**Product**
An electric three-jaw gripper for small robot arms. It centres a part, grips it and holds it.

**Who needs it**
Schools, labs and small shops that own a light robot arm and have no compressed air. They buy from our catalogue, fit the gripper themselves and change jaws often.

**Volume and price**
- 400 a year
- Middle of the market: cost matters, but not ahead of reliable holding

**Performance**
- Jaws open by at least 65 mm on the diameter and stay parallel to the gripper's axis
- Full stroke within 1.5 s
- Grip of 110 N, summed over the jaws, settable down to 40 N
- An uneven part may put all 110 N on one jaw, at the middle of its mounting face
- Carries 1 kg in shaped jaws
- Repeats within 0.2 mm
- Keeps its grip when power fails; a person can then free the part with a common hand tool
- Shows its state on the body, with a release key there

**Limits**
- Height up to 200 mm
- Fits a 170 mm circle with the jaws open
- Mass up to 1.7 kg
- Indoor use with dust and occasional splashes
- Four cycles a minute, eight hours a day

**Must fit**
- Robot adapter: three M5 bolts on a 72 mm circle; two 4 mm dowels, 50 mm apart, on a line 24 mm from the centre, opposite one bolt
- Our jaw blanks: two M5 screws 16 mm apart, with a 5 mm dowel midway
- Supply: 24 V DC, 62 W at most
- Robot lead: M16 twelve-way connector, carrying supply, four inputs with their common, three outputs and a two-wire serial line
- No separate control box

**Our shop**
A general machine builder with CNC machines, presses, printers and a fitting bench. Outside suppliers cover castings, mouldings, sheet work, gears, heat treatment, coatings, electronics and catalogue parts.

## Design

**What the jaws ask of the drive**

Three jaws share 110 N on a round part, but a crooked part can put it all on one. I size every finger for 110 N and the common drive for the same sum. The jaws must also stay parallel, which rules out a plain swinging arm: it would tilt the jaw by its whole swing.

Straight slides are the obvious answer. Each jaw needs at least 33 mm of travel. With a carriage about 30 mm long, the guides reach a radius near 70 mm, so the head is some 140 mm wide even when closed. It fits the circle, but it is heavy and leaves long sliding faces to the dust. I choose a parallelogram instead: two parallel links and a carrier for each finger. Its joints only rock, and the head's lobes end at a radius of 49 mm.

The links are 45 mm between pivots. That length is a stack. The fork's throat lies 29.7 mm above the lower pivot, to clear the palm cover at 27.5 mm. The bridge takes 5.1 mm, and the carrier, turning above it, needs the rest. A 60 mm link would need 110 × 0.060 = 6.6 N m, more than the 5.6 N m that the drive below gives at full speed. With 45 mm the worst case, a link standing upright, is 110 × 0.045 = 4.95 N m.

Closed, the links lean 11 degrees inward. A swing of 52 degrees moves each jaw 45 × (sin 41° + sin 11°) = 38 mm, or 76 mm on the diameter. An even lean of 25 degrees each way would keep the tips at a steadier height, but the pivots would move out from 39 to about 49 mm and the gears would grow with them. I accept the uneven arc.

**One worm for three fingers**

The grip must survive a power cut, so the gearing should lock without a brake. A screw and nut pushing short cranks would also lock. With 15 mm cranks, however, the nut pushes 4.95 / 0.015 = 330 N, and play in its slots appears three times larger at the jaw. A worm on the body's axis acts at 31 mm, where the same torque is 160 N.

The worm is single-start, module 1, with a pitch radius of 8 mm. Its lead angle is atan(1/16) = 3.6 degrees, low enough for greased steel on bronze to hold at rest. It meets three sectors of a 62-tooth wheel. The stroke uses nine teeth, and each sector has eleven.

I estimate 35% efficiency. At 49 degrees a second the motor turns at 49 × 62 / 6 = 506 rpm. There I count on 0.26 N m from a 42 mm closed-loop stepper with a 0.45 N m rating, so the links get 0.26 × 62 × 0.35 = 5.6 N m. The 0.65 N m above the need is for pivot friction.

The thread climbs a third of its lead from one finger to the next, so the three sets of teeth must differ by a third of a pitch. I put that offset in the sectors and mark them with one, two and three dimples. Shafts and links then stay alike. The teeth are throated to wrap the worm, because straight teeth would touch it only at a point.

The worm is case-hardened 16MnCr5 with ground journals and polished flanks; the sectors are phosphor bronze. Two 688 ball bearings take the thrust either way, and an M18 × 1 cap sets the end play. A slotted coupling with 0.2 mm of play at the blade forgives motor misalignment.

**Fingers that can take it all**

A 110 N push at the middle of the jaw face acts 27.3 mm above the carrier's outer pivot. With the jaws closed the links are 13.2 mm apart, so the inner link carries 110 × 27.3 / 13.2 = 230 N and the outer one about 250 N along its length.

The outer link's two legs are each 6.5 × 7 mm. Just above the lower eye their bending stress is 110 × 38.5 / (2 × 6.5 × 7² / 6) = 40 MPa. Links and carriers are 7075, chiefly for their thin eyes and the outer links' M4 threads.

Torque passes from the sector through a coiled pin into a 6 mm shaft, and on through two M4 screws with 2.5 mm pins. The screws' cones seat in the shaft without play. The shaft is 420 stainless, hardened to 48 HRC because of its cross holes.

All finger pivots run in pressed acetal bushes, reamed in line to 0.02 mm of play. They turn slowly through about 50 degrees, where small ball bearings would wear in one spot. The inner link gets two stub pins, since the sector sweeps through the line between them.

**Body, cable and dirt**

Motor, worm and head stand in line, which the height allows. The body's three flats carry the keypad, the driver board under its cover, and the cable plate. At the driver chip, a 5 mm thermal pad is squeezed into the 4.3 mm between board and body.

At 400 a year I mill body, head and palm cover from 6061 billet. Cast blanks would still need all the bores cut, and their tooling would be spread over few pieces. Milling asks for corner radii a cutter can reach and faces grouped by side. Pins, sleeve, cap and bushes are turned. Flat covers are laser-cut 5052.

The flat covers and the driver's cover land on metal, and their 1.5 mm foam gaskets sit in 1 mm seats, squeezed by a third. The head's joints with the palm cover and the body take sealant. The keypad is one unbroken film over lamps and release switch.

One 6 mm cable carries the supply and all signals through an elbow gland to the M16 plug. Plate, gland and cable change as one harness. No wires go to the fingers.

**Putting it together**

Sectors go into the head first, hung on their bushes, then the palm cover, outer links and shafts. With all three fingers laid against their open stops, the worm screws in from below; the stops time the gears. Sleeve and body follow, then the cap, inner links, carriers and lobe covers. Motor, boards and the other covers come last.

An M16 port in the head's rear serves for grease and for hand release. A 2 mm key turns a twelve-hole collar on the worm, 45 × (30 / 62) × π / 180 = 0.4 mm a stroke at each jaw.

**Check against the brief**

- Stroke: met, 76 mm where 65 mm is asked, with the jaws parallel.
- Time: met on paper, 52 / 49 = 1.1 s plus acceleration, for which the 1.5 s leaves 0.4 s.
- Grip: 5.6 / 0.045 = 124 N before pivot friction; 110 N and the 40 N setting are to be tested.
- All the grip on one jaw: the link's 40 MPa is low, as 7075 yields at about 500 MPa. The shaft's stress at its cross holes, fatigue included, must be worked out before release; the whole finger is to be proof-loaded.
- Payload: 1 kg in shaped jaws is to be tested. Smooth jaws at a friction of 0.1 and twofold safety hold only 110 × 0.1 / 2 / 9.81 = 0.56 kg.
- Repeatability: to be tested. Tooth backlash of 0.12 mm is 0.17 mm at the jaw, but gripping takes it up to one side.
- Holding without power: to be tested, also under vibration.
- Hand release: met with two hexagon keys, 8 mm for the port's plug and 2 mm for the worm, though a full opening takes over 100 strokes.
- Lamps and release key: met in layout, with five lamp windows and a switch; the lamps' circuit is still to be drawn.
- No separate control box: met in layout, the driver board is in the gripper; its circuit is still to be drawn.
- Height: met, 177 mm of the 200 mm, with the links upright.
- Open circle: met, 152 mm at the stops inside 170 mm, not counting the flexible cable.
- Mass: met by estimate, about 1.5 kg against 1.7 kg.
- Adapter, jaw blanks and connector: met. The foot takes three M5 bolts on a 72 mm circle and two 4 mm dowels, 50 mm apart and 24 mm from the centre, opposite one bolt. Each carrier takes two M5 screws 16 mm apart, with a 5 mm dowel midway. The twelve contacts are all used: 2 supply, 5 input, 3 output and 2 serial.
- Supply: inside 62 W at 24 V, but only by the nominal sum. At 1.7 A peak a phase the motor draws at most 1.7 × √2 = 2.4 A, and outputs and logic add 0.13 A, so 24 × 2.53 = 61 W. The last watt must cover the driver's current tolerance, so the current limit is to be set for it when the circuit is drawn.
- Dust, splashes and duty: to be tested. The pivots are closed only by their close fit.
- Price: not costed.

Two trade-offs need a place in the manual. The tips change height by 11 mm over the stroke, so the robot must correct for it. The only encoder is on the motor, so the gripper homes against its open stops after power-up; a part still held then must be supported first. A manual alone won't stop a returning supply from dropping up to 1 kg on someone's hand. The controller must therefore keep the motor still after power-up until the release key is pressed, which costs the user one press each time. The design has no such wait yet, only the homing, so this hazard stays open until it is added.

design.py (build123d, millimetres) builds the pieces and their assembly, and ends with product, the parts list, where each made piece names the folder of its shop programs. Its other words: bodies: what moves as one, the first standing still; joins: how the copies of a body hold; joints: a tree, each at 0 in the pose drawn; stops: copies that meet at the end of a range; loops: pins that close a linkage; couples: gears, screws, belts and cables; cables: drawn only; order: each copy with the way it comes from, and how far; show: about six seconds of the product at work; stands: false if it is held, hung or bolted down; mounted: what a wall, door or bench holds; beside: lies by the product; yearly: how many are made in a year; spec: the ratings, loads, sizes and flows of such a product; drives: what moves each axis; tools: tool points with their payload. Part 1 of 2:

FILE: design.py
"""Electric three-jaw gripper: a stepper turns one worm, three sectors swing three parallelogram fingers."""
import math

from build123d import *


# A side's frame has x radial, y tangential and z along the body.
FRONT, RIGHT, LEFT = 270, 30, 150
SIDES = (FRONT, RIGHT, LEFT)
FACETS = tuple(side + 60 for side in SIDES)
LEAD_IN = 0.3
BREAK = 0.3
TAP_DRILL = {2: 1.6, 2.5: 2.05, 3: 2.5, 4: 3.3, 16: 14.5, 18: 17}
PITCH = {2: 0.4, 2.5: 0.45, 3: 0.5, 4: 0.7, 12: 1.5, 16: 1.5, 18: 1}
CLEAR = {2: 2.4, 2.5: 2.9, 3: 3.4, 5: 5.5}
SINK = {2: 4.5, 2.5: 5.6, 3: 6.7}  # ISO 10642 heads
TAP_RUN_OUT = 3  # pitches of plain hole under a thread
M3_BORE_D, M3_BORE = 6, 3.2
SOCKET_PLAY = 0.06  # across a hexagon socket's flats

# Linkage
DRIVE_R, DRIVE_Z = 39, 90.5
IDLER_IN, IDLER_UP = 14.5, 5.5
IDLER_R, IDLER_Z = DRIVE_R - IDLER_IN, DRIVE_Z + IDLER_UP
LINK_L = 45
LEAN = 11  # inward, with the jaws closed
SWING = 52  # 38 of travel a jaw
STOP_SWING = SWING + 1  # where the sectors land on the palm
KNUCKLE_R = DRIVE_R - LINK_L * math.sin(math.radians(LEAN))
KNUCKLE_Z = DRIVE_Z + LINK_L * math.cos(math.radians(LEAN))
PIVOT_D = 6
PIVOT_PLAY = 0.02
END_PLAY = 0.05
SIDE_PLAY = 0.15  # at each bush's flange

# Links
LINK_T = 7
LINK_W, FORK_GAP = 47, 34
EAR_W, EAR_GAP = 28, 16
LOW_EYE_D, TOP_EYE_D, EYE_BLEND = 13, 11, 1.5
BRIDGE_LOW, BRIDGE_TOP, BRIDGE_BLEND = 29.7, 34.8, 3.2
SHOULDER_LOW, SHOULDER_TOP, SHOULDER_R, NECK_R = 32, 35.5, 7.5, 3.2
SET_SCREW_Y = (LINK_W + FORK_GAP) / 4
# Each M4 set screw ends in a pin that crosses the shaft into the eye's far wall, and its cone seats in the shaft without play
SET_SCREW_D, SET_SCREW_TOP, SET_SCREW_SEAT, SET_SCREW_TIP = 4, 6.2, 2.2, -4.8  # its places are measured from the shaft's axis
SET_SCREW_AF, SET_SCREW_SOCKET, SET_SCREW_DRILL, PIN_HOLE_END = 2, 1.8, 2.2, -5.6

# Carrier, measured from its outer pivot
WEB_W = 13
CARRIER_TOP, CHEEK_LOW, NOSE_LOW = 13.3, 6.5, 9.3
CARRIER_BACK, BACK_CORNER = -0.9, -0.1
NOSE_R, NOSE_GAP, NOSE_BLEND = 4.5, 0.2, 3.2
EAR_RELIEF_D = 12.4
POST_X, POST_T, POST_H = -8.3, 7.4, 28
JAW_HOLE_LOW, JAW_PITCH = 6, 8
JAW_SCREW_D, JAW_DOWEL_D, JAW_BORE_D, JAW_BORE = 5.3, 5, 9, 3.5  # two DIN 7984 M5 low-head screws and a 5 dowel

# Lower body
BODY_H = 61.5
FLAT_R, FACET_R, FOOT_R = 29.5, 31.4, 40.5
FLARE_Z = 30.7
BOLT_R, BOLT_RECESS_W, BOLT_SEAT_Z = 36, 9, 16  # three M5 on a 72 circle
ADAPTER_DOWELS, ADAPTER_DOWEL_D, ADAPTER_DOWEL_DEPTH = [(-25, -24), (25, -24)], 4, 6
CAVITY_W, CAVITY_R, DECK_Z = 43.6, 7, 55
LEDGE_W, LEDGE_R = 47.6, 11
BASE_T, BASE_RECESS, BASE_PLAY, BASE_EAR_D = 3, 3.2, 0.2, 9
BASE_SCREWS = [(26.5, -11), (-26.5, -11), (5.7, 26.5), (-5.7, 26.5)]
BASE_THREAD = 6
DOWEL_D, DOWEL_L, DOWEL_DEPTH, DOWELS = 3, 6, 3.8, [(-26.5, 3), (26.5, 3)]
DOWEL_TIGHT_D, DOWEL_FREE_D = 2.98, 3.02
WINDOW_R, WINDOW_IN = 3.2, 14
DRIVER_WINDOW = (0, 13, 29, 10)  # y, z, width, height
CABLE_WINDOW = (8.5, 14.5, 23, 13, 6)  # with its own corner radius
KEYPAD_WINDOW = (0, 16, 15, 19)

# Gear head
LOBE_W, LOBE_R, HEAD_TOP = 30, 49, 116.5
LOBE_TOP_BEVEL, LOBE_LOW_BEVEL, LOBE_CHAMFER = 10, 8, 2
VALLEY_R, SKIRT_CHAMFER, SKIRT_SLOPE = 6.5, 1.5, 18
WORM_BORE_D = 20
SLOT_W, SLOT_R, SLOT_CORNER, TOP_SLOT_R = 10, 28, 4.2, 36
HATCH_Z, HATCH_H = 88, 28
HEAD_SCREW_R, HEAD_SCREW_Y, HEAD_THREAD = 15.5, 9.5, 8
PORT_SIDE, PORT_Z, PORT_R = 90, 79, 17.5  # release and grease port in the rear valley
PORT_D, PORT_DEPTH, PORT_FACE_D = 16, 12.5, 21  # M16 x 1.5
LOBE_COVER_W, LOBE_COVER_H, LOBE_COVER_T, LOBE_COVER_R = 23.4, 35.4, 1.5, 3
LOBE_RECESS, LOBE_PLAY, LOBE_SCREW_Y, LOBE_SINK_D = 0.6, 0.15, 9, 4.4
LOBE_SCREWS = [(s * LOBE_SCREW_Y, HATCH_Z) for s in (-1, 1)]
LOBE_THREAD, LOBE_RUN_OUT = 4.2, 0.8

# Closed-cell foam gaskets: each cover lands on metal, and its seat squeezes the foam by a third
GASKET_T, GASKET_W, GASKET_PLAY, GASKET_SEAT, GASKET_LEDGE = 1.5, 1.6, 0.1, 1, 1.8

# Palm cover
PALM_W, PALM_R, PALM_T = 26, 38.5, 1.5
CROWN_W, CROWN_R, CROWN_H = 24, 29.5, 4
PALM_H = PALM_T + CROWN_H
PALM_SCREW_R, PALM_SCREW_Y, PALM_THREAD = 19.5, 8.2, 6
PALM_POCKET_R, PALM_POCKET_L, PALM_POCKET_DEPTH, PALM_POCKET_CORNER = 26, 9, 2.5, 2.2
PALM_DOWEL = (0, 12.9)
# An M18 x 1 cap sets the worm's end play, with 0.5 of travel either way
CAP_D, CAP_THREAD, CAP_SUNK, CAP_NOSE_D, CAP_RECESS, CAP_AF, CAP_SOCKET, CAP_DRILL = 18, 4, 0.5, 15.8, 1.5, 5, 4, 5.5
CAP_HOLE_THREAD, CAP_HOLE = 5, 7

# Worm drive, 62 : 1, self-locking at a lead angle of 3.6 degrees
MODULE, TEETH, SECTOR_TEETH, PRESSURE_ANGLE, BACKLASH = 1, 62, 11, 20, 0.12
WHEEL_R = MODULE * TEETH / 2
WORM_R = DRIVE_R - WHEEL_R
WORM_TIP_R = WORM_R + 0.9 * MODULE  # short of the teeth's root fillets
WORM_LEAD = math.pi * MODULE
LEAD_ANGLE = math.degrees(math.atan(WORM_LEAD / (2 * math.pi * WORM_R)))
TOOTH_ANGLE = 360 / TEETH
SECTOR_R, THROAT_R = WHEEL_R + 1.5 * MODULE, WORM_R - MODULE
SECTOR_W, HUB_D, HUB_BLEND, RIM_R, ARM_ANGLE = 8, 13, 3.2, 26, 22
HUB_RECESS_D, HUB_RECESS = 8.2, 1
LUG_ANGLE, LUG_ROOT, ARM_ROOT = 42, 1.6, 2.5
SECTOR_HOLE_R, SECTOR_HOLE_D = 15, 8
MESH_PHASE = {FRONT: 0, RIGHT: 1 / 3, LEFT: -1 / 3}  # in teeth: the thread climbs a third of its lead from finger to finger
MARK_R, MARK_ANGLE, MARK_D, MARK_DEPTH = 24, 8, 2, 0.4  # one, two and three dimples tell the sectors apart
CROSS_PIN_D, CROSS_PIN_L, CROSS_PIN_GRIP = 2.5, 12, 0.02
CROSS_PIN_ANGLE = SWING / 2 - LEAN  # parallel to the set screws
WORM_L, WORM_SPAN, COLLAR_D, COLLAR_STEP, WORM_END_D = 16, 31, 10.4, 0.5, 7.6
BLADE_T, BLADE_L, BLADE_NECK, BLADE_BLEND, BLADE_PLAY = 3, 3.5, 0.6, 0.5, 0.2  # the play takes up the motor's misalignment
# Without power, a 2 mm key turns the worm from hole to hole through the port, 0.4 a stroke at each jaw
CAPSTAN_D, CAPSTAN_HOLES, CAPSTAN_HOLE_D, CAPSTAN_DEPTH, CAPSTAN_ROWS = 13, 12, 2.5, 2.5, 2.6
SHAFT_D = PIVOT_D - PIVOT_PLAY

WORM_BEARING, BALL_D = (8, 16, 5), 2.4  # 688-2RS
SHOULDER_BORE_D = 14
SPIGOT_PLAY = 0.03
SEAT_GRIP = 0.01  # N7 seat
WORM_SEAT_D = WORM_BEARING[1] - SEAT_GRIP
SLEEVE_FLANGE_D, SLEEVE_SEAT, SLEEVE_FLANGE_T = 25, 3, 2.8  # the flange lies under the joint face, and the cap holds it down
LOW_BEARING_Z = DRIVE_Z - WORM_SPAN / 2 - WORM_BEARING[2]
TOP_BEARING_Z = DRIVE_Z + WORM_SPAN / 2
BUSH_D, BUSH_GRIP, BUSH_L, TOP_FLANGE_D, LOW_FLANGE_D, FLANGE_LEAD = 8, 0.04, 6, 11, 14.5, 0.5
SHAFT_BUSH_L = (LOBE_W - SECTOR_W) / 2 + HUB_RECESS - SIDE_PLAY
TOP_FLANGE_T = (EAR_GAP - WEB_W) / 2 - SIDE_PLAY
LOW_FLANGE_T = (FORK_GAP - LOBE_W) / 2 - SIDE_PLAY
CLIP_T, GROOVE_D, GROOVE_W, PIN_L = 0.7, 5.7, 0.8, 31.4  # DIN 471, 6 x 0.7
GROOVE_Y = EAR_W / 2 + END_PLAY
STUB_L, STUB_PRESS, PULLER_D, PULLER_THREAD = 14.5, 0.024, 2.5, 5

# Stepper, NEMA 17, and coupling
MOTOR_W, MOTOR_L, MOTOR_HOLES, MOTOR_PILOT_D, MOTOR_PILOT = 42, 40, 31, 22, 2
MOTOR_SHAFT_D, MOTOR_SHAFT_L, MOTOR_FLAT = 5, 10, 2
ENCODER_D, ENCODER_H = 28, 10
MOTOR_SCREWS = [(x * MOTOR_HOLES / 2, y * MOTOR_HOLES / 2) for x in (-1, 1) for y in (-1, 1)]
COUPLING_D, COUPLING_L, COUPLING_Z, COUPLING_SLOT, COUPLING_SCREW_Z = 12, 11.5, 57.5, 3.5, 3.7

# Side cover over the driver, on the right rear flat
COVER_W, COVER_LOW, COVER_TOP, COVER_H, COVER_R = 38, 6, 60, 12.5, 4
LUG_Y, LUG_Z, LUG_BLEND = 23, 10, 3
COVER_WALL, COVER_ROOF, COVER_INSIDE_R, COVER_BORE, COVER_THREAD, COVER_REBATE = 2, 1.2, 2.2, 5.5, 6, 1.3
COVER_SCREWS = [(s * y, z) for s in (-1, 1) for y, z in ((LUG_Y, LUG_Z), (COVER_W / 2 - COVER_R, COVER_TOP - COVER_R))]

# Cable plate and elbow on the left rear flat
PLATE_W, PLATE_LOW, PLATE_TOP, PLATE_T, PLATE_R = 48, 2, 27, 5, 3.7
PLATE_SCREWS = [(s * (PLATE_W / 2 - PLATE_R), z) for s in (-1, 1) for z in (PLATE_LOW + PLATE_R, PLATE_TOP - PLATE_R)]
PLATE_THREAD = 6
GLAND_D, GLAND_AT, GLAND_DROOP = 12, (13.5, 14.5), 6  # M12 x 1.5
GLAND_THREAD, KNEE_UP, KNEE_D, GLAND_NECK_D, GLAND_OUT = 7, 7.8, 14.4, 10, 17
GLAND_AF, GLAND_NUT_AT, GLAND_NUT_L = 12, 11, 4  # the nut stands beyond the plate's edge, where a spanner turns it
CABLE_D = 6
PLUG_AT, PLUG_D, PLUG_RING_D, PLUG_NUT_AF, PLUG_NUT_L = (-24, 122), 17, 18, 14, 7

# Keypad on the front flat: one unbroken film, with domed lamp windows, and embossed rims round them and round the release key
FILM_W, FILM_LOW, FILM_TOP, FILM_T, FILM_R = 32, 3.5, 57, 0.3, 2.5
LAMP_PITCH, LAMP_ROW_Z, LAMP_D, LAMP_DOME = 7.6, 25, 6.4, 0.5
LAMPS = [(0, 51.3), (-LAMP_PITCH, LAMP_ROW_Z), (0, LAMP_ROW_Z), (LAMP_PITCH, LAMP_ROW_Z), (0, 15)]
BUTTON_Z, BUTTON_D, RIM_W, RIM_H = 38.4, 10.6, 1, 0.3
LAMP_ROOM_D, BUTTON_ROOM_D, SWITCH_H, SWITCH_TRAVEL = 4.2, 16, 1.5, 0.25  # the key's room is wider than its rim, so that the film gives to a finger
PAD_W, PAD_LOW, PAD_TOP, PAD_R, PAD_T, PAD_PLAY = 24, 6, 55.5, 3, 1.6, 0.2
KEY_BOARD_T, KEY_BOARD_LOW = 1, 13
KEY_SCREWS = [(s * 8.5, z) for s in (-1, 1) for z in (30.5, 47.5)]
PAD_FLOOR_R = FLAT_R - FILM_T - PAD_T - KEY_BOARD_T

# Driver board
BOARD_W, BOARD_LOW, BOARD_TOP, BOARD_T, BOARD_NOTCH = 33, 17.5, 57.5, 1.6, 6.2
STANDOFF_D, STANDOFF_L, STANDOFF_HOLE_D, BOARD_HOLE_D, BOARD_THREAD = 4.35, 3.5, 3, 2.2, 4
BOARD_SCREWS = [(s * 13.4, z) for s in (-1, 1) for z in (28.5, 48)]
DRIVER_CHIP, HEAT_PAD_W, HEAT_PAD_T, HEAT_PAD_SEAT = (0, 34), 9, 5, 0.8
# Wire-to-board connectors, all on the board's outer face: width, depth, height, and y and z of the mouth
CONNECTORS = {"Power": (6.8, 6.1, 2, 11.5, 18.3), "Motor": (9.8, 6.1, 2, 0, 18.3), "Encoder": (8, 4.3, 2.9, -11.2, 18.3),
              "Signal": (12, 4.3, 2.9, 0, 51.3), "Keypad": (10, 4.3, 2.9, -10.4, 38.9)}
PLUG_OUT, PLUG_GRIP, SOCKET_WALL, SOCKET_IN = 1.5, 0.06, 0.4, 0.8

BOTTOM = (Align.CENTER, Align.CENTER, Align.MIN)
TOP = (Align.CENTER, Align.CENTER, Align.MAX)


def polar(radius, angle):
    return radius * math.cos(math.radians(angle)), radius * math.sin(math.radians(angle))


def on_side(side, x, y):
    """A point of a side's frame, in plan."""
    (a, b), (c, d) = polar(x, side), polar(y, side + 90)
    return a + c, b + d


def flat_plane(side, radius):
    """Looks at a side from outside: x is tangential, y is the height."""
    return Plane((*polar(radius, side), 0), x_dir=(*polar(1, side + 90), 0), z_dir=(*polar(1, side), 0))


def pivot_plane(side, radius, height, y):
    """On a pivot's axis at y, looking outward along it."""
    return Plane((*on_side(side, radius, y), height), x_dir=(*polar(1, side), 0), z_dir=(*polar(math.copysign(1, y), side + 90), 0))


def paired(radius, y):
    return [on_side(side, radius, s * y) for side in SIDES for s in (-1, 1)]


def revolved(points):
    """A body of revolution about z, from (radius, z) corners."""
    with BuildPart() as body:
        with BuildSketch(Plane.XZ):
            Polygon(*points, align=None)
        revolve(axis=Axis.Z)
    return body.part


def blind_hole(d, depth, drill=None, run_out=0.0, point=140):
    """The room of a hole from z = 0 down, with the drill's run-out and point."""
    r, end = (drill or d) / 2, depth + run_out
    step = [(r, -depth), (r, -end)] if drill else []
    return revolved([(0, 0), (d / 2, 0), (d / 2, -depth), *step, (0, -end - r / math.tan(math.radians(point / 2)))])


def tapped_hole(d, depth):
    return blind_hole(d, depth, TAP_DRILL[d], TAP_RUN_OUT * PITCH[d])


def lead_in(d):
    return revolved([(0, 0), (d / 2 + LEAD_IN, 0), (d / 2 - LEAD_IN, -2 * LEAD_IN), (0, -2 * LEAD_IN)])


def cut(tool, plane, points=((0, 0),)):
    """Takes a hole's room out of the part that is being built."""
    add([plane * Pos(*point) * tool for point in points], mode=Mode.SUBTRACT)


def corners_near(sketch, points):
    return [sketch.vertices().sort_by_distance((*point, 0))[0] for point in points]


def hexagon():
    with BuildSketch() as plan:
        RegularPolygon(FLAT_R, 3, major_radius=False, rotation=90)
        RegularPolygon(FACET_R, 3, major_radius=False, rotation=30, mode=Mode.INTERSECT)
    return plan.sketch


def three_arms(length, width, blend):
    with BuildSketch() as plan:
        for side in SIDES:
            with Locations(polar(length / 2, side)):
                Rectangle(length, width, rotation=side)
        fillet(corners_near(plan, [polar(width / math.sqrt(3), facet) for facet in FACETS]), blend)
    return plan.sketch


def slots(length):
    with BuildSketch() as plan:
        for side in SIDES:
            with Locations(polar(length / 2, side)):
                RectangleRounded(length, SLOT_W, SLOT_CORNER, rotation=side)
    return plan.sketch


def panel(width, low, top, radius, y=0):
    with BuildSketch() as face:
        with Locations((y, (low + top) / 2)):
            RectangleRounded(width, top - low, radius)
    return face.sketch


def window(y, z, width, height, radius=WINDOW_R, ledge=0):
    return panel(width + 2 * ledge, z - height / 2 - ledge, z + height / 2 + ledge, radius + ledge, y)


def plate_seat():
    return window(*CABLE_WINDOW, GASKET_LEDGE)


def lobe_seat(z=0):
    return window(0, z, SLOT_W, HATCH_H, SLOT_CORNER, GASKET_LEDGE)


def base_seat():
    return window(0, 0, LEDGE_W, LEDGE_W, LEDGE_R)


def heat_pad_outline(play=0):
    return panel(HEAT_PAD_W + play, -(HEAT_PAD_W + play) / 2, (HEAT_PAD_W + play) / 2, WINDOW_R)


def base_outline(play):
    with BuildSketch() as plan:
        RectangleRounded(LEDGE_W - 2 * play, LEDGE_W - 2 * play, LEDGE_R - play)
        for x, y in BASE_SCREWS:
            along_x = abs(x) > abs(y)
            SlotCenterPoint((x / 2, y) if along_x else (x, y / 2), (x, y), BASE_EAR_D - 2 * play)
    return plan.sketch


def make_body():
    with BuildPart() as body:
        with BuildSketch():
            Circle(FOOT_R)
            RegularPolygon(FLAT_R, 3, major_radius=False, rotation=90, mode=Mode.INTERSECT)
        extrude(amount=BODY_H)
        flare = FOOT_R + 1 - FACET_R
        for facet in FACETS:
            with BuildSketch(Plane.XZ.rotated((0, 0, facet))):
                Polygon((FACET_R, FLARE_Z), (FACET_R + flare, FLARE_Z - flare), (FACET_R + flare, BODY_H), (FACET_R, BODY_H), align=None)
            extrude(amount=FOOT_R, both=True, mode=Mode.SUBTRACT)
        # Bolt recesses in the foot
        with BuildSketch(Plane.XY.offset(BOLT_SEAT_Z)):
            with PolarLocations(BOLT_R + BOLT_RECESS_W / 2, 3, FACETS[0]):
                SlotCenterToCenter(BOLT_RECESS_W, BOLT_RECESS_W)
        extrude(amount=FLARE_Z - BOLT_SEAT_Z, mode=Mode.SUBTRACT)
        with PolarLocations(BOLT_R, 3, FACETS[0]):
            Cylinder(CLEAR[5] / 2, BOLT_SEAT_Z, align=BOTTOM, mode=Mode.SUBTRACT)
        # Motor cavity and base plate recess
        with BuildSketch():
            RectangleRounded(CAVITY_W, CAVITY_W, CAVITY_R)
        extrude(amount=DECK_Z, mode=Mode.SUBTRACT)
        extrude(base_outline(0), BASE_RECESS, dir=(0, 0, 1), mode=Mode.SUBTRACT)
        extrude(base_seat(), BASE_RECESS + GASKET_SEAT, dir=(0, 0, 1), mode=Mode.SUBTRACT)
        under = Rot(180, 0, 0)
        add([Pos(*p, BASE_RECESS) * under * tapped_hole(3, BASE_THREAD) for p in BASE_SCREWS], mode=Mode.SUBTRACT)
        add([Pos(*p) * under * blind_hole(ADAPTER_DOWEL_D, ADAPTER_DOWEL_DEPTH) for p in ADAPTER_DOWELS], mode=Mode.SUBTRACT)
        # The deck is the motor plate: one stepped bore centres the motor and the worm's lower bearing
        top = Plane.XY.offset(BODY_H)
        with Locations(top):
            CounterBoreHole(MOTOR_PILOT_D / 2, SLEEVE_FLANGE_D / 2, SLEEVE_SEAT)
            with Locations(*MOTOR_SCREWS):
                Hole(3 / 2, BODY_H - DECK_Z)
        with Locations(Pos(0, 0, DECK_Z)):
            with Locations(*paired(HEAD_SCREW_R, HEAD_SCREW_Y)):
                Cylinder(CLEAR[3] / 2, BODY_H - DECK_Z, align=BOTTOM, mode=Mode.SUBTRACT)
                Cylinder(M3_BORE_D / 2, M3_BORE, align=BOTTOM, mode=Mode.SUBTRACT)
        cut(lead_in(SLEEVE_FLANGE_D), top)
        cut(lead_in(MOTOR_PILOT_D), Plane((0, 0, DECK_Z), z_dir=(0, 0, -1)))
        cut(blind_hole(DOWEL_TIGHT_D, DOWEL_DEPTH), top, DOWELS)
        # Keypad recess
        front, right, left = (flat_plane(side, FLAT_R) for side in SIDES)
        extrude(front * panel(FILM_W + 2 * PAD_PLAY, FILM_LOW - PAD_PLAY, FILM_TOP + PAD_PLAY, FILM_R + PAD_PLAY), -FILM_T, mode=Mode.SUBTRACT)
        extrude(front * panel(PAD_W, PAD_LOW, PAD_TOP, PAD_R), PAD_FLOOR_R - FLAT_R, mode=Mode.SUBTRACT)
        with Locations(flat_plane(FRONT, PAD_FLOOR_R)):
            with Locations(*KEY_SCREWS):
                Cylinder(2 / 2, PAD_FLOOR_R - CAVITY_W / 2 + 1, align=TOP, mode=Mode.SUBTRACT)
        # Ways for the leads, and threads for the covers and the driver
        for plane, sizes in ((front, KEYPAD_WINDOW), (right, DRIVER_WINDOW), (left, CABLE_WINDOW)):
            extrude(plane * window(*sizes), -WINDOW_IN, mode=Mode.SUBTRACT)
        extrude(left * plate_seat(), -GASKET_SEAT, mode=Mode.SUBTRACT)
        extrude(right * Pos(*DRIVER_CHIP) * heat_pad_outline(PAD_PLAY), -HEAT_PAD_SEAT, mode=Mode.SUBTRACT)
        cut(tapped_hole(3, COVER_THREAD), right, COVER_SCREWS)
        cut(tapped_hole(2, BOARD_THREAD), right, BOARD_SCREWS)
        cut(tapped_hole(2.5, PLATE_THREAD), left, PLATE_SCREWS)
    return body.part


def lobe_profile():
    """A lobe seen along its pivots, as (radius, z)."""
    return [(0, BODY_H), (LOBE_R - LOBE_LOW_BEVEL, BODY_H), (LOBE_R, BODY_H + LOBE_LOW_BEVEL),
            (LOBE_R, HEAD_TOP - LOBE_TOP_BEVEL), (LOBE_R - LOBE_TOP_BEVEL, HEAD_TOP), (0, HEAD_TOP)]


def skirt_height(radius):
    return BODY_H + SKIRT_CHAMFER + (FACET_R - SKIRT_CHAMFER - radius) * math.tan(math.radians(SKIRT_SLOPE))


def make_head():
    with BuildPart() as skirt:
        for facet in FACETS:
            with BuildSketch(Plane.XZ.rotated((0, 0, facet))):
                edge = FACET_R - SKIRT_CHAMFER
                Polygon((LOBE_W / 2, BODY_H), (FACET_R, BODY_H), (edge, skirt_height(edge)), (LOBE_W / 2, skirt_height(LOBE_W / 2)), align=None)
            extrude(amount=FLAT_R * 2 / 3, both=True)
        extrude(hexagon(), HEAD_TOP, dir=(0, 0, 1), mode=Mode.INTERSECT)
    with BuildPart() as head:
        for side in SIDES:
            with BuildSketch(Plane.XZ.rotated((0, 0, side))):
                Polygon(*lobe_profile(), align=None)
            extrude(amount=LOBE_W / 2, both=True)
        fillet(head.edges().filter_by(Axis.Z).sort_by(SortBy.LENGTH)[-3:], VALLEY_R)
        flanks = [face for face in head.faces() if abs(face.bounding_box().size.Z - (HEAD_TOP - BODY_H)) < 0.1]
        rims = {edge for face in flanks for edge in face.edges() if edge.center().Z > BODY_H + 1 and edge.length < HEAD_TOP - BODY_H - 1}
        chamfer(list(rims), LOBE_CHAMFER)
        add(skirt.part)
        # Worm bore and sector slots
        top, bottom = Plane.XY.offset(HEAD_TOP), Plane((0, 0, BODY_H), x_dir=(1, 0, 0), z_dir=(0, 0, -1))
        with Locations(top):
            Hole(WORM_BORE_D / 2)
        cut(lead_in(WORM_BORE_D), top)
        cut(lead_in(WORM_BORE_D), bottom)
        extrude(top * slots(SLOT_R), BODY_H - HEAD_TOP, mode=Mode.SUBTRACT)
        extrude(top * slots(TOP_SLOT_R), HATCH_Z - HEAD_TOP, mode=Mode.SUBTRACT)
        for side in SIDES:
            face = flat_plane(side, LOBE_R)
            extrude(face * hatch(), SLOT_R - SLOT_W / 2 - LOBE_R, mode=Mode.SUBTRACT)
            extrude(face * lobe_recess(), -LOBE_RECESS, mode=Mode.SUBTRACT)
            extrude(face * lobe_seat(HATCH_Z), -LOBE_RECESS - GASKET_SEAT, mode=Mode.SUBTRACT)
            cut(blind_hole(2, LOBE_THREAD, TAP_DRILL[2], LOBE_RUN_OUT), face.offset(-LOBE_RECESS), LOBE_SCREWS)
            # Both seats of a pivot are one bore through the lobe
            for s in (-1, 1):
                for pivot in ((DRIVE_R, DRIVE_Z), (IDLER_R, IDLER_Z)):
                    flank = pivot_plane(side, *pivot, s * LOBE_W / 2)
                    with Locations(flank):
                        Cylinder(BUSH_D / 2, LOBE_W / 2, align=TOP, mode=Mode.SUBTRACT)
                    cut(lead_in(BUSH_D), flank)
        with Locations(flat_plane(PORT_SIDE, PORT_R)):
            with Locations((0, PORT_Z)):
                Cylinder(PORT_FACE_D / 2, PORT_R, align=BOTTOM, mode=Mode.SUBTRACT)
                Cylinder(PORT_D / 2, PORT_DEPTH, align=TOP, mode=Mode.SUBTRACT)
        cut(tapped_hole(3, PALM_THREAD), top, paired(PALM_SCREW_R, PALM_SCREW_Y))
        cut(blind_hole(DOWEL_TIGHT_D, DOWEL_DEPTH), top, [PALM_DOWEL])
        cut(tapped_hole(3, HEAD_THREAD), bottom, [(x, -y) for x, y in paired(HEAD_SCREW_R, HEAD_SCREW_Y)])
        cut(blind_hole(DOWEL_FREE_D, DOWEL_DEPTH), bottom, [(x, -y) for x, y in DOWELS])
    return head.part


def lobe_recess():
    half = LOBE_COVER_H / 2 + LOBE_PLAY
    return panel(LOBE_COVER_W + 2 * LOBE_PLAY, HATCH_Z - half, HATCH_Z + half, LOBE_COVER_R + LOBE_PLAY)


def hatch():
    return panel(SLOT_W, HATCH_Z - HATCH_H / 2, HATCH_Z + HATCH_H / 2, SLOT_CORNER)


def palm_pockets():
    with BuildSketch() as plan:
        with PolarLocations(PALM_POCKET_R - PALM_POCKET_L / 2, 3, FRONT):
            RectangleRounded(PALM_POCKET_L, SLOT_W, PALM_POCKET_CORNER)
    return plan.sketch


def make_palm():
    """Closes the head, carries the worm's upper bearing and stops the sectors; z = 0 is the head's top."""
    boss = HEAD_TOP - TOP_BEARING_Z
    with BuildPart() as palm:
        with Locations((0, 0, PALM_T)):
            Cone(CROWN_R, CROWN_R - CROWN_H, CROWN_H, align=BOTTOM)
        extrude(three_arms(PALM_R, CROWN_W, VALLEY_R + (LOBE_W - CROWN_W) / 2), PALM_H, dir=(0, 0, 1), mode=Mode.INTERSECT)
        extrude(three_arms(PALM_R, PALM_W, VALLEY_R + (LOBE_W - PALM_W) / 2), PALM_T, dir=(0, 0, 1))
        # Room for the sectors' tips, spigot and bearing seat
        extrude(palm_pockets(), PALM_POCKET_DEPTH, mode=Mode.SUBTRACT)
        spigot, seat, core = (WORM_BORE_D - SPIGOT_PLAY) / 2, WORM_BEARING[1] / 2, TAP_DRILL[CAP_D] / 2
        thread, hole = PALM_H - CAP_HOLE_THREAD, PALM_H - CAP_HOLE
        add(revolved([(0, 0), (spigot, 0), (spigot, LEAD_IN - boss), (spigot - LEAD_IN, -boss), (0, -boss)]))
        add(revolved([(0, -boss), (seat + LEAD_IN, -boss), (seat, LEAD_IN - boss), (seat, hole - (core - seat) * math.tan(math.radians(20))), (core, hole),
                      (core, thread), (CAP_D / 2, thread), (CAP_D / 2, PALM_H), (0, PALM_H)]), mode=Mode.SUBTRACT)
        add(Pos(*PALM_DOWEL) * Rot(180, 0, 0) * blind_hole(DOWEL_FREE_D, DOWEL_DEPTH), mode=Mode.SUBTRACT)
        with Locations((0, 0, PALM_H)):
            with Locations(*paired(PALM_SCREW_R, PALM_SCREW_Y)):
                CounterSinkHole(CLEAR[3] / 2, SINK[3] / 2, counter_sink_angle=90)
    return palm.part


def with_hexagon(part, top, across, depth, drill):
    """A broached socket, with chip room under it."""
    with BuildPart() as socketed:
        add(part)
        cut(blind_hole(across, drill), Plane.XY.offset(top))
        with BuildSketch(Plane.XY.offset(top)):
            RegularPolygon((across + SOCKET_PLAY) / 2, 6, major_radius=False)
        extrude(amount=-depth, mode=Mode.SUBTRACT)
    return socketed.part


CAP_Z = TOP_BEARING_Z + WORM_BEARING[2]
CAP_L = HEAD_TOP + PALM_H - CAP_SUNK - CAP_Z


def cap_profile():
    """From the nose, at z = 0, to the top."""
    nose, r, start = CAP_NOSE_D / 2, CAP_D / 2, CAP_L - CAP_THREAD
    return [(nose, 0), (nose, start - (r - nose)), (r, start), (r, CAP_L - LEAD_IN), (r - LEAD_IN, CAP_L)]


def make_bearing_cap():
    """Its nose bears on the outer ring of the worm's upper bearing."""
    recess = SHOULDER_BORE_D / 2
    return with_hexagon(revolved([(0, CAP_RECESS), (recess, CAP_RECESS), (recess, 0), *cap_profile(), (0, CAP_L)]), CAP_L, CAP_AF, CAP_SOCKET, CAP_DRILL)


def lobe_outline():
    with BuildSketch() as face:
        RectangleRounded(LOBE_COVER_W, LOBE_COVER_H, LOBE_COVER_R)
        with GridLocations(2 * LOBE_SCREW_Y, 0, 2, 1):
            Circle(CLEAR[2] / 2, mode=Mode.SUBTRACT)
    return face.sketch


def make_lobe_cover():
    with BuildPart() as cover:
        extrude(lobe_outline(), LOBE_COVER_T)
        with Locations((0, 0, LOBE_COVER_T)):
            with GridLocations(2 * LOBE_SCREW_Y, 0, 2, 1):
                CounterSinkHole(CLEAR[2] / 2, LOBE_SINK_D / 2, counter_sink_angle=90)
    return cover.part


def gasket(seat):
    with BuildPart() as part:
        with BuildSketch():
            add(offset(seat, -GASKET_PLAY, mode=Mode.PRIVATE))
            add(offset(seat, -GASKET_PLAY - GASKET_W, mode=Mode.PRIVATE), mode=Mode.SUBTRACT)
        extrude(amount=GASKET_T, dir=(0, 0, 1))
    return part.part


def make_lobe_gasket():
    return gasket(lobe_seat())


def fork_outline():
    """A link seen from outside, as (y, length along the link)."""
    low, top = -LOW_EYE_D / 2 - 1, LINK_L + TOP_EYE_D / 2 + 1
    with BuildSketch() as face:
        Polygon((0, BRIDGE_LOW), (FORK_GAP / 2, BRIDGE_LOW), (FORK_GAP / 2, low), (LINK_W / 2, low), (LINK_W / 2, SHOULDER_LOW), (EAR_W / 2, SHOULDER_TOP),
                (EAR_W / 2, top), (EAR_GAP / 2, top), (EAR_GAP / 2, BRIDGE_TOP), (0, BRIDGE_TOP), align=None)
        fillet(corners_near(face, [(FORK_GAP / 2, BRIDGE_LOW), (EAR_GAP / 2, BRIDGE_TOP)]), BRIDGE_BLEND)
        fillet(corners_near(face, [(LINK_W / 2, SHOULDER_LOW)]), SHOULDER_R)
        fillet(corners_near(face, [(EAR_W / 2, SHOULDER_TOP)]), NECK_R)
        mirror(about=Plane.YZ)
    return face.sketch


def link_profile():
    """A link seen along its pivots, as (x, length along the link)."""
    with BuildSketch() as face:
        Rectangle(LINK_T, LINK_L, align=(Align.CENTER, Align.MIN))
        Circle(LOW_EYE_D / 2)
        with Locations((0, LINK_L)):
            Circle(TOP_EYE_D / 2)
        fillet([v for v in face.vertices() if abs(abs(v.X) - LINK_T / 2) < 0.01], EYE_BLEND)
    return face.sketch


def make_inner_link():
    with BuildPart() as link:
        extrude(Plane.XZ * link_profile(), LINK_W, both=True)
        extrude(Plane.YZ * fork_outline(), LOW_EYE_D, both=True, mode=Mode.INTERSECT)
        for z, width in ((0, LINK_W), (LINK_L, EAR_W)):
            with Locations(Pos(0, 0, z) * Rot(90, 0, 0)):
                Cylinder(PIVOT_D / 2, width, mode=Mode.SUBTRACT)
            for s in (-1, 1):
                cut(lead_in(PIVOT_D), Plane((0, s * width / 2, z), z_dir=(0, s, 0)))
    return link.part


def make_outer_link():
    with BuildPart() as link:
        add(make_inner_link())
        with Locations(Plane.YZ):
            with GridLocations(2 * SET_SCREW_Y, 0, 2, 1):
                Cylinder(SET_SCREW_D / 2, LOW_EYE_D, align=BOTTOM, mode=Mode.SUBTRACT)
                Cylinder(CROSS_PIN_D / 2, -PIN_HOLE_END, align=TOP, mode=Mode.SUBTRACT)
    return link.part


def link_screw_profile():
    """From the pin's tip to the top; z = 0 is the shaft's axis."""
    pin, r, edge = (CROSS_PIN_D - PIVOT_PLAY) / 2, SET_SCREW_D / 2, LEAD_IN / 2
    seat = lambda radius: (radius, SET_SCREW_SEAT + radius - CROSS_PIN_D / 2)
    return [(pin - edge, SET_SCREW_TIP), (pin, SET_SCREW_TIP + edge), seat(pin), seat(r), (r, SET_SCREW_TOP - edge), (r - edge, SET_SCREW_TOP)]


def make_link_screw():
    return with_hexagon(revolved([(0, SET_SCREW_TIP), *link_screw_profile(), (0, SET_SCREW_TOP)]), SET_SCREW_TOP, SET_SCREW_AF, SET_SCREW_SOCKET, SET_SCREW_DRILL)


INNER_PIVOT = (-IDLER_IN, IDLER_UP)
NOSE_X = NOSE_R - KNUCKLE_R
JAW_HOLES = [CARRIER_TOP + JAW_HOLE_LOW + k * JAW_PITCH for k in range(3)]


def nose_y(x):
    """The half width of the carrier's 120 degree nose."""
    return (x + KNUCKLE_R) * math.sqrt(3) - 2 * NOSE_GAP


def carrier_profile():
    """Web and post seen along the pivots, as (x, z) from the outer pivot."""
    r, (cx, cz) = TOP_EYE_D / 2, INNER_PIVOT
    back = math.degrees(math.atan2(CARRIER_TOP, CARRIER_BACK) - math.acos(r / math.hypot(CARRIER_BACK, CARRIER_TOP)))
    dx, dz = polar(r, math.degrees(math.atan2(cz, cx)) + 90)
    with BuildSketch() as face:
        Polygon((dx, dz), polar(r, back), (CARRIER_BACK, CARRIER_TOP), (NOSE_X, CARRIER_TOP), (NOSE_X, NOSE_LOW), (cx - r, NOSE_LOW), (cx - r, cz), (cx + dx, cz + dz), align=None)
        with Locations((0, 0), INNER_PIVOT):
            Circle(r)
        fillet(corners_near(face, [(cx - r, NOSE_LOW)]), NOSE_BLEND)
        with Locations((POST_X, CARRIER_TOP + POST_H / 2)):
            Rectangle(POST_T, POST_H)
    return face.sketch


def cheek_profile():
    """What stands beside the web, clear of the links' ears."""
    with BuildSketch() as face:
        Polygon((NOSE_X, NOSE_LOW), (-IDLER_IN, NOSE_LOW), (-IDLER_IN, CHEEK_LOW), (TOP_EYE_D, CHEEK_LOW), (TOP_EYE_D, CARRIER_TOP), (NOSE_X, CARRIER_TOP), align=None)
        with Locations(INNER_PIVOT):
            Circle(EAR_RELIEF_D / 2, mode=Mode.SUBTRACT)
        add(carrier_profile(), mode=Mode.INTERSECT)
    return face.sketch


def make_carrier():
    with BuildPart() as carrier:
        extrude(Plane.XZ * carrier_profile(), WEB_W / 2, both=True)
        extrude(Plane.XZ * cheek_profile(), EAR_W / 2, both=True)
        with BuildSketch():
            bevel_x = (EAR_W / 2 + 2 * NOSE_GAP) / math.sqrt(3) - KNUCKLE_R
            Polygon((NOSE_X, 0), (NOSE_X, -nose_y(NOSE_X)), (bevel_x, -EAR_W / 2), (BACK_CORNER, -EAR_W / 2), (BACK_CORNER + EAR_W / 2, 0), align=None)
            mirror(about=Plane.XZ)
        extrude(amount=CARRIER_TOP + POST_H, both=True, mode=Mode.INTERSECT)
        chamfer(carrier.edges().group_by(Axis.Z)[-1], BREAK)
        for x, z in ((0, 0), INNER_PIVOT):
            with Locations(Pos(x, 0, z) * Rot(90, 0, 0)):
                Cylinder(BUSH_D / 2, WEB_W, mode=Mode.SUBTRACT)
            for s in (-1, 1):
                cut(lead_in(BUSH_D), Plane((x, s * WEB_W / 2, z), z_dir=(0, s, 0)))
        with Locations(Plane.YZ.offset(POST_X + POST_T / 2)):
            with Locations((0, JAW_HOLES[0]), (0, JAW_HOLES[2])):
                CounterBoreHole(JAW_SCREW_D / 2, JAW_BORE_D / 2, JAW_BORE, POST_T)
            with Locations((0, JAW_HOLES[1])):
                Hole(JAW_DOWEL_D / 2, POST_T)
    return carrier.part


def gap_angles(side):
    return [(k - SECTOR_TEETH / 2 + MESH_PHASE[side]) * TOOTH_ANGLE for k in range(SECTOR_TEETH + 1)]


def stop_face(angle):
    """The point of a sector's lug that lies at this angle; the lug's face meets the palm flat."""
    return polar((HEAD_TOP - DRIVE_Z) / math.sin(math.radians(angle + STOP_SWING - SWING / 2)), angle)


def sector_blank(side):
    """At half stroke, x points to the worm and y upward."""
    low, *_, high = gap_angles(side)
    with BuildSketch() as face:
        Polygon((ARM_ROOT, 0), polar(RIM_R, -ARM_ANGLE), polar(RIM_R, low), polar(2 * WHEEL_R, low), polar(2 * WHEEL_R, high), stop_face(high), stop_face(LUG_ANGLE), align=None)
        Circle(SECTOR_R, mode=Mode.INTERSECT)
        Circle(HUB_D / 2)
        fillet(corners_near(face, [polar(HUB_D / 2, -ARM_ANGLE), polar(RIM_R, -ARM_ANGLE), polar(HUB_D / 2, ARM_ANGLE)]), HUB_BLEND)
        fillet(corners_near(face, [stop_face(high)]), LUG_ROOT)
    return face.sketch


def tooth_gap(z):
    """A gap's section at z across the face: the envelope of the worm's thread, as the wheel rolls on it."""
    rise, slope = WORM_LEAD / (2 * math.pi), math.tan(math.radians(PRESSURE_ANGLE))
    root = DRIVE_R - math.sqrt((WORM_R + 1.25 * MODULE) ** 2 - z ** 2)

    def flank(radius, s):
        x = radius
        for _ in range(12):  # along the path of contact, to this radius
            r = math.hypot(DRIVE_R - x, z)
            y = (WHEEL_R - x) / (s * slope * (DRIVE_R - x) / r + rise * z / r ** 2)
            x += radius - math.hypot(x, y)
        thread = s * (WORM_LEAD / 4 + BACKLASH / 2 + (WORM_R - r) * slope) + rise * math.atan2(z, DRIVE_R - x)
        return polar(radius, math.degrees(math.atan2(y, x) - (y - thread) / WHEEL_R))

    with BuildSketch(Plane.XY.offset(z)) as gap:
        with BuildLine():
            upper, lower = (Spline(*[flank(root + k * (SECTOR_R + 0.2 - root) / 4, s) for k in range(5)]) for s in (1, -1))
            Line(upper @ 0, lower @ 0)
            Line(upper @ 1, lower @ 1)
        make_face()
    return gap.sketch


def marks(side):
    return [polar(MARK_R, -k * MARK_ANGLE) for k in range(SIDES.index(side) + 1)]


def sector(side):
    """Part of a throated worm wheel: its teeth wrap the worm and bear along the whole face."""
    with BuildPart() as gap:
        loft([tooth_gap(k * SECTOR_W / 3.8) for k in range(-2, 3)])
    with BuildPart() as wheel:
        extrude(sector_blank(side), SECTOR_W / 2, both=True)
        Torus(DRIVE_R, THROAT_R, rotation=(0, 0, 180), mode=Mode.SUBTRACT)
        add([Rot(0, 0, angle) * gap.part for angle in gap_angles(side)], mode=Mode.SUBTRACT)
        Cylinder(PIVOT_D / 2, SECTOR_W, mode=Mode.SUBTRACT)
        # The bushes' noses stand in the recesses, and hold the sector in line for its shaft
        for s in (-1, 1):
            face = Plane((0, 0, s * SECTOR_W / 2), z_dir=(0, 0, s))
            with Locations(face):
                Cylinder(HUB_RECESS_D / 2, HUB_RECESS, align=TOP, mode=Mode.SUBTRACT)
            cut(lead_in(HUB_RECESS_D), face)
            cut(lead_in(PIVOT_D), face.offset(-HUB_RECESS))
        # The cross pin is driven out into the round hole
        with Locations(polar(SECTOR_HOLE_R, CROSS_PIN_ANGLE)):
            Cylinder(SECTOR_HOLE_D / 2, SECTOR_W, mode=Mode.SUBTRACT)
        with Locations(Plane((0, 0, 0), z_dir=(*polar(1, CROSS_PIN_ANGLE), 0))):
            Cylinder(CROSS_PIN_D / 2, 2 * SECTOR_HOLE_R, mode=Mode.SUBTRACT)
        cut(blind_hole(MARK_D, MARK_DEPTH), Plane.XY.offset(SECTOR_W / 2), marks(side))
    return wheel.part


def make_front_sector():
    return sector(FRONT)


def make_right_sector():
    return sector(RIGHT)


def make_left_sector():
    return sector(LEFT)


WORM_LOW = -WORM_SPAN / 2 - WORM_BEARING[2] - BLADE_NECK - BLADE_L
WORM_TOP = WORM_SPAN / 2 + WORM_BEARING[2] + BLADE_NECK
WORM_GROOVE = WORM_LEAD / 2 - 2 * 1.25 * MODULE * math.tan(math.radians(PRESSURE_ANGLE))  # at the root


def worm_profile():
    """The turned blank as (radius, z), from the blade to the top."""
    journal, end, tip, collar, span = WORM_BEARING[0] / 2, WORM_END_D / 2, WORM_TIP_R, COLLAR_D / 2, WORM_SPAN / 2
    out = span + WORM_BEARING[2]
    thread = [(tip, WORM_L / 2 - (tip - CAPSTAN_D / 2)), (CAPSTAN_D / 2, WORM_L / 2)]
    seat = [(collar, span), (journal, span), (journal, out), (end, out + BLADE_NECK)]
    lower = [*thread, (CAPSTAN_D / 2, span - COLLAR_STEP), (collar, span - COLLAR_STEP), *seat]
    return [(end - LEAD_IN, WORM_LOW), (end, WORM_LOW + LEAD_IN), *[(r, -z) for r, z in reversed(lower)], *thread, (collar, WORM_L / 2), *seat]


def capstan_holes():
    """Two staggered rows, as (angle, z)."""
    return [(k * 360 / CAPSTAN_HOLES, PORT_Z - DRIVE_Z + (k % 2 - 0.5) * CAPSTAN_ROWS) for k in range(CAPSTAN_HOLES)]


def make_worm():
    root, out = WORM_R - 1.25 * MODULE, WORM_R + 1.1 * MODULE
    mouth = WORM_GROOVE / 2 + (out - root) * math.tan(math.radians(PRESSURE_ANGLE))
    with BuildPart() as groove:
        with BuildLine() as path:
            Helix(WORM_LEAD, WORM_LEAD, WORM_R)
        with BuildSketch(Plane.XZ):
            Polygon((root, -WORM_GROOVE / 2), (out, -mouth), (out, mouth), (root, WORM_GROOVE / 2), align=None)
        sweep(path=path.line, is_frenet=True)
    with BuildPart() as worm:
        add(revolved([(0, WORM_LOW), *worm_profile(), (0, WORM_TOP)]))
        for k in range(-3, 3):
            add(Rot(0, 0, 10) * Pos(0, 0, (k + 10 / 360) * WORM_LEAD) * groove.part, mode=Mode.SUBTRACT)
        with BuildSketch(Plane.YZ):
            with Locations(*[(s * (BLADE_T - BLADE_PLAY + WORM_END_D) / 2, WORM_LOW) for s in (-1, 1)]):
                RectangleRounded(WORM_END_D, 2 * BLADE_L, BLADE_BLEND)
        extrude(amount=WORM_END_D, both=True, mode=Mode.SUBTRACT)
        for angle, z in capstan_holes():
            cut(blind_hole(CAPSTAN_HOLE_D, CAPSTAN_DEPTH, point=118), flat_plane(angle, CAPSTAN_D / 2), [(0, z)])
    return worm.part


def make_drive_shaft():
    """Alike for all three fingers, and whichever way round it goes in."""
    r = CROSS_PIN_D / 2
    seat = revolved([(0, SET_SCREW_SEAT), (r, SET_SCREW_SEAT), (r + PIVOT_D / 2 - SET_SCREW_SEAT, PIVOT_D / 2), (0, PIVOT_D / 2)])
    with BuildPart() as shaft:
        Cylinder(SHAFT_D / 2, LINK_W)
        chamfer(shaft.edges().filter_by(GeomType.CIRCLE), LEAD_IN)
        with Locations(Plane.YZ):
            with GridLocations(0, SET_SCREW_Y, 1, 3):
                Cylinder(r, 2 * SHAFT_D, mode=Mode.SUBTRACT)
        for angle in (0, 180):
            cut(seat, flat_plane(angle, 0), [(0, s * SET_SCREW_Y) for s in (-1, 1)])
    return shaft.part


def make_pivot_pin():
    with BuildPart() as pin:
        Cylinder((PIVOT_D - PIVOT_PLAY) / 2, PIN_L)
        chamfer(pin.edges().filter_by(GeomType.CIRCLE), LEAD_IN)
        with BuildSketch(Plane.XZ):
            with Locations(*[(GROOVE_D / 2, s * (GROOVE_Y + GROOVE_W / 2)) for s in (-1, 1)]):
                Rectangle(1, GROOVE_W, align=(Align.MIN, Align.CENTER))
        revolve(axis=Axis.Z, mode=Mode.SUBTRACT)
    return pin.part


def stub_profile():
    """From the tip that runs in the bush to the end that is pressed into the link, at z = 0."""
    run, head, leg = (PIVOT_D - PIVOT_PLAY) / 2, (PIVOT_D + STUB_PRESS) / 2, (LINK_W - FORK_GAP) / 2
    return [(run - LEAD_IN, -STUB_L), (run, LEAD_IN - STUB_L), (run, -leg), (head, LEAD_IN - leg), (head, -LEAD_IN), (head - LEAD_IN, 0)]


def make_stub_pin():
    """A puller screws into its centre hole."""
    with BuildPart() as pin:
        add(revolved([(0, -STUB_L), *stub_profile(), (0, 0)]))
        cut(tapped_hole(PULLER_D, PULLER_THREAD), Plane.XY)
    return pin.part


def ring(bore, outside, width):
    with BuildPart() as part:
        with BuildSketch():
            Circle(outside / 2)
            Circle(bore / 2, mode=Mode.SUBTRACT)
        extrude(amount=width)
    return part.part


def bush_profile(length, flange, thickness):
    """From the nose to the flange's outer face; z = 0 is the face that it is pressed against. The flange's chamfer leads the fork on."""
    r, rim = (BUSH_D + BUSH_GRIP) / 2, flange / 2
    return [(r - LEAD_IN, -length), (r, LEAD_IN - length), (r, 0), (rim, 0), (rim, thickness - FLANGE_LEAD), (rim - FLANGE_LEAD, thickness)]


def flanged_bush(length, flange, thickness):
    bore = PIVOT_D / 2
    return revolved([*bush_profile(length, flange, thickness), (bore + LEAD_IN, thickness), (bore, thickness - LEAD_IN), (bore, LEAD_IN - length), (bore + LEAD_IN, -length)])


KNUCKLE_BUSH, IDLER_BUSH, SHAFT_BUSH = (BUSH_L, TOP_FLANGE_D, TOP_FLANGE_T), (BUSH_L, LOW_FLANGE_D, LOW_FLANGE_T), (SHAFT_BUSH_L, LOW_FLANGE_D, LOW_FLANGE_T)

def make_knuckle_bush():
    return flanged_bush(*KNUCKLE_BUSH)


def make_idler_bush():
    return flanged_bush(*IDLER_BUSH)


def make_shaft_bush():
    return flanged_bush(*SHAFT_BUSH)


SLEEVE_TOP = LOW_BEARING_Z + WORM_BEARING[2] - BODY_H


def sleeve_profiles():
    """Outside and inside, from the top down; z = 0 is the joint of head and body."""
    head, deck, seat = (WORM_BORE_D - SPIGOT_PLAY) / 2, (SLEEVE_FLANGE_D - SPIGOT_PLAY) / 2, WORM_SEAT_D / 2
    shoulder, low = SLEEVE_TOP - WORM_BEARING[2], -SLEEVE_SEAT
    flange = low + SLEEVE_FLANGE_T
    return ([(head - LEAD_IN, SLEEVE_TOP), (head, SLEEVE_TOP - LEAD_IN), (head, flange), (deck, flange), (deck, low + LEAD_IN), (deck - LEAD_IN, low)],
            [(seat + LEAD_IN, SLEEVE_TOP), (seat, SLEEVE_TOP - LEAD_IN), (seat, shoulder), (SHOULDER_BORE_D / 2, shoulder), (SHOULDER_BORE_D / 2, low)])


def make_sleeve():
    """Carries the worm's lower bearing and centres the head on the body."""
    outside, inside = sleeve_profiles()
    return revolved([*outside, *reversed(inside)])


def make_coupling():
    with BuildPart() as coupling:
        add(ring(MOTOR_SHAFT_D, COUPLING_D, COUPLING_L))
        chamfer(coupling.edges().filter_by(GeomType.CIRCLE), LEAD_IN)
        with BuildSketch(Plane.YZ):
            y, floor = BLADE_T / 2, COUPLING_L - COUPLING_SLOT
            Polygon((0, floor), (y, floor), (y, COUPLING_L - LEAD_IN), (y + LEAD_IN, COUPLING_L), (0, COUPLING_L), align=None)
            mirror(about=Plane.YZ)
        extrude(amount=COUPLING_D, both=True, mode=Mode.SUBTRACT)
        with Locations(Plane.YZ):
            with Locations((0, COUPLING_SCREW_Z)):
                Cylinder(3 / 2, COUPLING_D, align=BOTTOM, mode=Mode.SUBTRACT)
    return coupling.part


def make_base_plate():
    """z = 0 is its inner face."""
    with BuildPart() as plate:
        extrude(base_outline(BASE_PLAY), BASE_T, dir=(0, 0, 1))
        with Locations((0, 0, BASE_T)):
            with Locations(*BASE_SCREWS):
                CounterSinkHole(CLEAR[3] / 2, SINK[3] / 2, counter_sink_angle=90)
    return plate.part


def make_base_gasket():
    return gasket(base_seat())


def cover_outline():
    with BuildSketch() as face:
        add(panel(COVER_W, COVER_LOW, COVER_TOP, COVER_R))
        with Locations((0, LUG_Z)):
            SlotCenterToCenter(2 * LUG_Y, 2 * COVER_R)
        fillet(corners_near(face, [(s * COVER_W / 2, LUG_Z + COVER_R) for s in (-1, 1)]), LUG_BLEND)
    return face.sketch


def cover_room():
    y, low, top, boss = COVER_W / 2 - COVER_WALL, COVER_LOW + COVER_WALL, COVER_TOP - COVER_WALL, 2 * COVER_R - COVER_WALL - 0.2
    with BuildSketch() as face:
        Polygon((-y, low), (y, low), (y, top - boss), (y - boss, top - boss), (y - boss, top), (boss - y, top), (boss - y, top - boss), (-y, top - boss), align=None)
        fillet(face.vertices(), COVER_INSIDE_R)
    return face.sketch


def cover_seat():
    with BuildSketch() as face:
        add(cover_room())
        offset(amount=COVER_REBATE)
    return face.sketch


def make_side_cover():
    with BuildPart() as cover:
        extrude(cover_outline(), COVER_H, dir=(0, 0, 1))
        chamfer(cover.edges().group_by(Axis.Z)[-1], BREAK)
        extrude(cover_room(), COVER_H - COVER_ROOF, dir=(0, 0, 1), mode=Mode.SUBTRACT)
        extrude(cover_seat(), GASKET_SEAT, dir=(0, 0, 1), mode=Mode.SUBTRACT)
        with Locations((0, 0, COVER_H)):
            with Locations(*COVER_SCREWS):
                CounterBoreHole(CLEAR[3] / 2, M3_BORE_D / 2, COVER_BORE)
    return cover.part


def make_side_gasket():
    return gasket(cover_seat())


def plate_outline():
    return panel(PLATE_W, PLATE_LOW, PLATE_TOP, PLATE_R)


def make_cable_plate():
    with BuildPart() as plate:
        extrude(plate_outline(), PLATE_T)
        with Locations((0, 0, PLATE_T)):
            with Locations(GLAND_AT):
                Hole(GLAND_D / 2)
            with Locations(*PLATE_SCREWS):
                CounterSinkHole(CLEAR[2.5] / 2, SINK[2.5] / 2, counter_sink_angle=90)
    return plate.part


def make_plate_gasket():
    return gasket(plate_seat())


def bead(d, width, height):
    with BuildPart() as rim:
        with BuildSketch(Plane.XZ):
            with BuildLine():
                foot = Line((d / 2 - width, 0), (d / 2, 0))
                SagittaArc(foot @ 0, foot @ 1, height)
            make_face()
        revolve(axis=Axis.Z)
    return rim.part


def embossing():
    """The lamps' domes, and the rims round them and round the key, standing on z = 0."""
    with BuildPart() as dome:
        with BuildSketch(Plane.XZ):
            with BuildLine():
                Polyline((0, LAMP_DOME), (0, 0), (LAMP_ROOM_D / 2, 0))
                TangentArc((0, LAMP_DOME), (LAMP_ROOM_D / 2, 0), tangent=(1, 0))
            make_face()
        revolve(axis=Axis.Z)
    return [*[Pos(*lamp) * form for lamp in LAMPS for form in (dome.part, bead(LAMP_D, RIM_W, RIM_H))], Pos(0, BUTTON_Z) * bead(BUTTON_D, RIM_W, RIM_H)]


def film_outline():
    return panel(FILM_W, FILM_LOW, FILM_TOP, FILM_R)


def make_keypad_film():
    """Printed dark from behind but for the lamps' windows; a finger presses the switch through it."""
    with BuildPart() as film:
        extrude(film_outline(), FILM_T, dir=(0, 0, 1))
        add([Pos(0, 0, FILM_T) * form for form in embossing()])
        add(embossing(), mode=Mode.SUBTRACT)
    return film.part


def make_keypad_spacer():
    """Bonded to board and film, it holds the film just clear of the switch."""
    with BuildPart() as spacer:
        with BuildSketch():
            add(panel(PAD_W - 2 * PAD_PLAY, PAD_LOW + PAD_PLAY, PAD_TOP - PAD_PLAY, PAD_R))
            with Locations(*LAMPS):
                Circle(LAMP_ROOM_D / 2, mode=Mode.SUBTRACT)
            with Locations((0, BUTTON_Z)):
                Circle(BUTTON_ROOM_D / 2, mode=Mode.SUBTRACT)
        extrude(amount=PAD_T)
        with Locations((0, 0, PAD_T)):
            with Locations(*KEY_SCREWS):
                CounterSinkHole(CLEAR[2] / 2, SINK[2] / 2, counter_sink_angle=90)
    return spacer.part


def bare_board(outline, screws, hole, thickness):
    with BuildPart() as board:
        with BuildSketch():
            add(outline)
            with Locations(*screws):
                Circle(hole / 2, mode=Mode.SUBTRACT)
        extrude(amount=thickness, dir=(0, 0, 1))
    return board.part


def make_keypad_board():
    return bare_board(panel(PAD_W - 2 * PAD_PLAY, KEY_BOARD_LOW, PAD_TOP - PAD_PLAY, PAD_R), KEY_SCREWS, BOARD_HOLE_D, KEY_BOARD_T)


def make_driver_board():
    y, step = BOARD_W / 2, BOARD_TOP - BOARD_NOTCH
    with BuildSketch() as outline:
        Polygon((-y, BOARD_LOW), (y, BOARD_LOW), (y, step), (y - BOARD_NOTCH, step), (y - BOARD_NOTCH, BOARD_TOP), (BOARD_NOTCH - y, BOARD_TOP), (BOARD_NOTCH - y, step), (-y, step), align=None)
        fillet(outline.vertices(), 1.5)
    return bare_board(outline.sketch, BOARD_SCREWS, STANDOFF_HOLE_D, BOARD_T)


# Bought parts, to their catalogue sizes; cages, windings, the board connectors' contacts, latches and O-rings are left out

def with_socket(points, top, across, depth):
    with BuildPart() as screw:
        add(revolved(points))
        with BuildSketch(Plane.XY.offset(top)):
            RegularPolygon(across / 2, 6, major_radius=False)
        extrude(amount=-depth, mode=Mode.SUBTRACT)
    return screw.part


def shank(d, length):
    return [(0, -length), (0.4 * d, -length), (d / 2, 0.1 * d - length)]


def make_cap_screw(length):
    return with_socket([*shank(3, length), (1.5, 0), (2.75, 0), (2.75, 2.7), (2.5, 3), (0, 3)], 3, 2.5, 1.6)


def make_sunk_screw(d, length):
    return with_socket([*shank(d, length), (d / 2, (d - SINK[d]) / 2), (SINK[d] / 2, 0), (0, 0)], 0, {2: 1.3, 2.5: 1.5, 3: 2}[d], 0.44 * d)


def make_set_screw(d, length):
    return with_socket([*shank(d, length), (d / 2, -0.1 * d), (0.4 * d, 0), (0, 0)], 0, d / 2, 0.4 * d)


def make_pan_screw(length):
    with BuildPart() as screw:
        add(revolved([*shank(2, length), (1, 0), (2, 0), (2, 1.6), (0, 1.6)]))
        fillet(screw.edges().group_by(Axis.Z)[-1], 0.85)
        with BuildSketch(Plane.XY.offset(1.6)):
            Rectangle(2.1, 0.5)
            Rectangle(0.5, 2.1)
        extrude(amount=-0.95, mode=Mode.SUBTRACT)
    return screw.part


def make_lobe_screw():
    """ISO 7046 M2 x 5, with a cross recess."""
    with BuildPart() as screw:
        add(revolved([*shank(2, 5), (1, -1.1), (1.9, -0.2), (1.9, 0), (0, 0)]))
        with BuildSketch():
            Rectangle(2.1, 0.5)
            Rectangle(0.5, 2.1)
        extrude(amount=-0.8, mode=Mode.SUBTRACT)
    return screw.part


def make_dowel(d, length):
    return revolved([*shank(d, length), (d / 2, -0.1 * d), (0.4 * d, 0), (0, 0)]).mirror(Plane.XY)


def make_cross_pin():
    with BuildPart() as pin:
        add(ring(1, CROSS_PIN_D + CROSS_PIN_GRIP, CROSS_PIN_L))
        chamfer(pin.edges().filter_by(GeomType.CIRCLE).sort_by(SortBy.RADIUS)[-2:], LEAD_IN)
    return pin.part
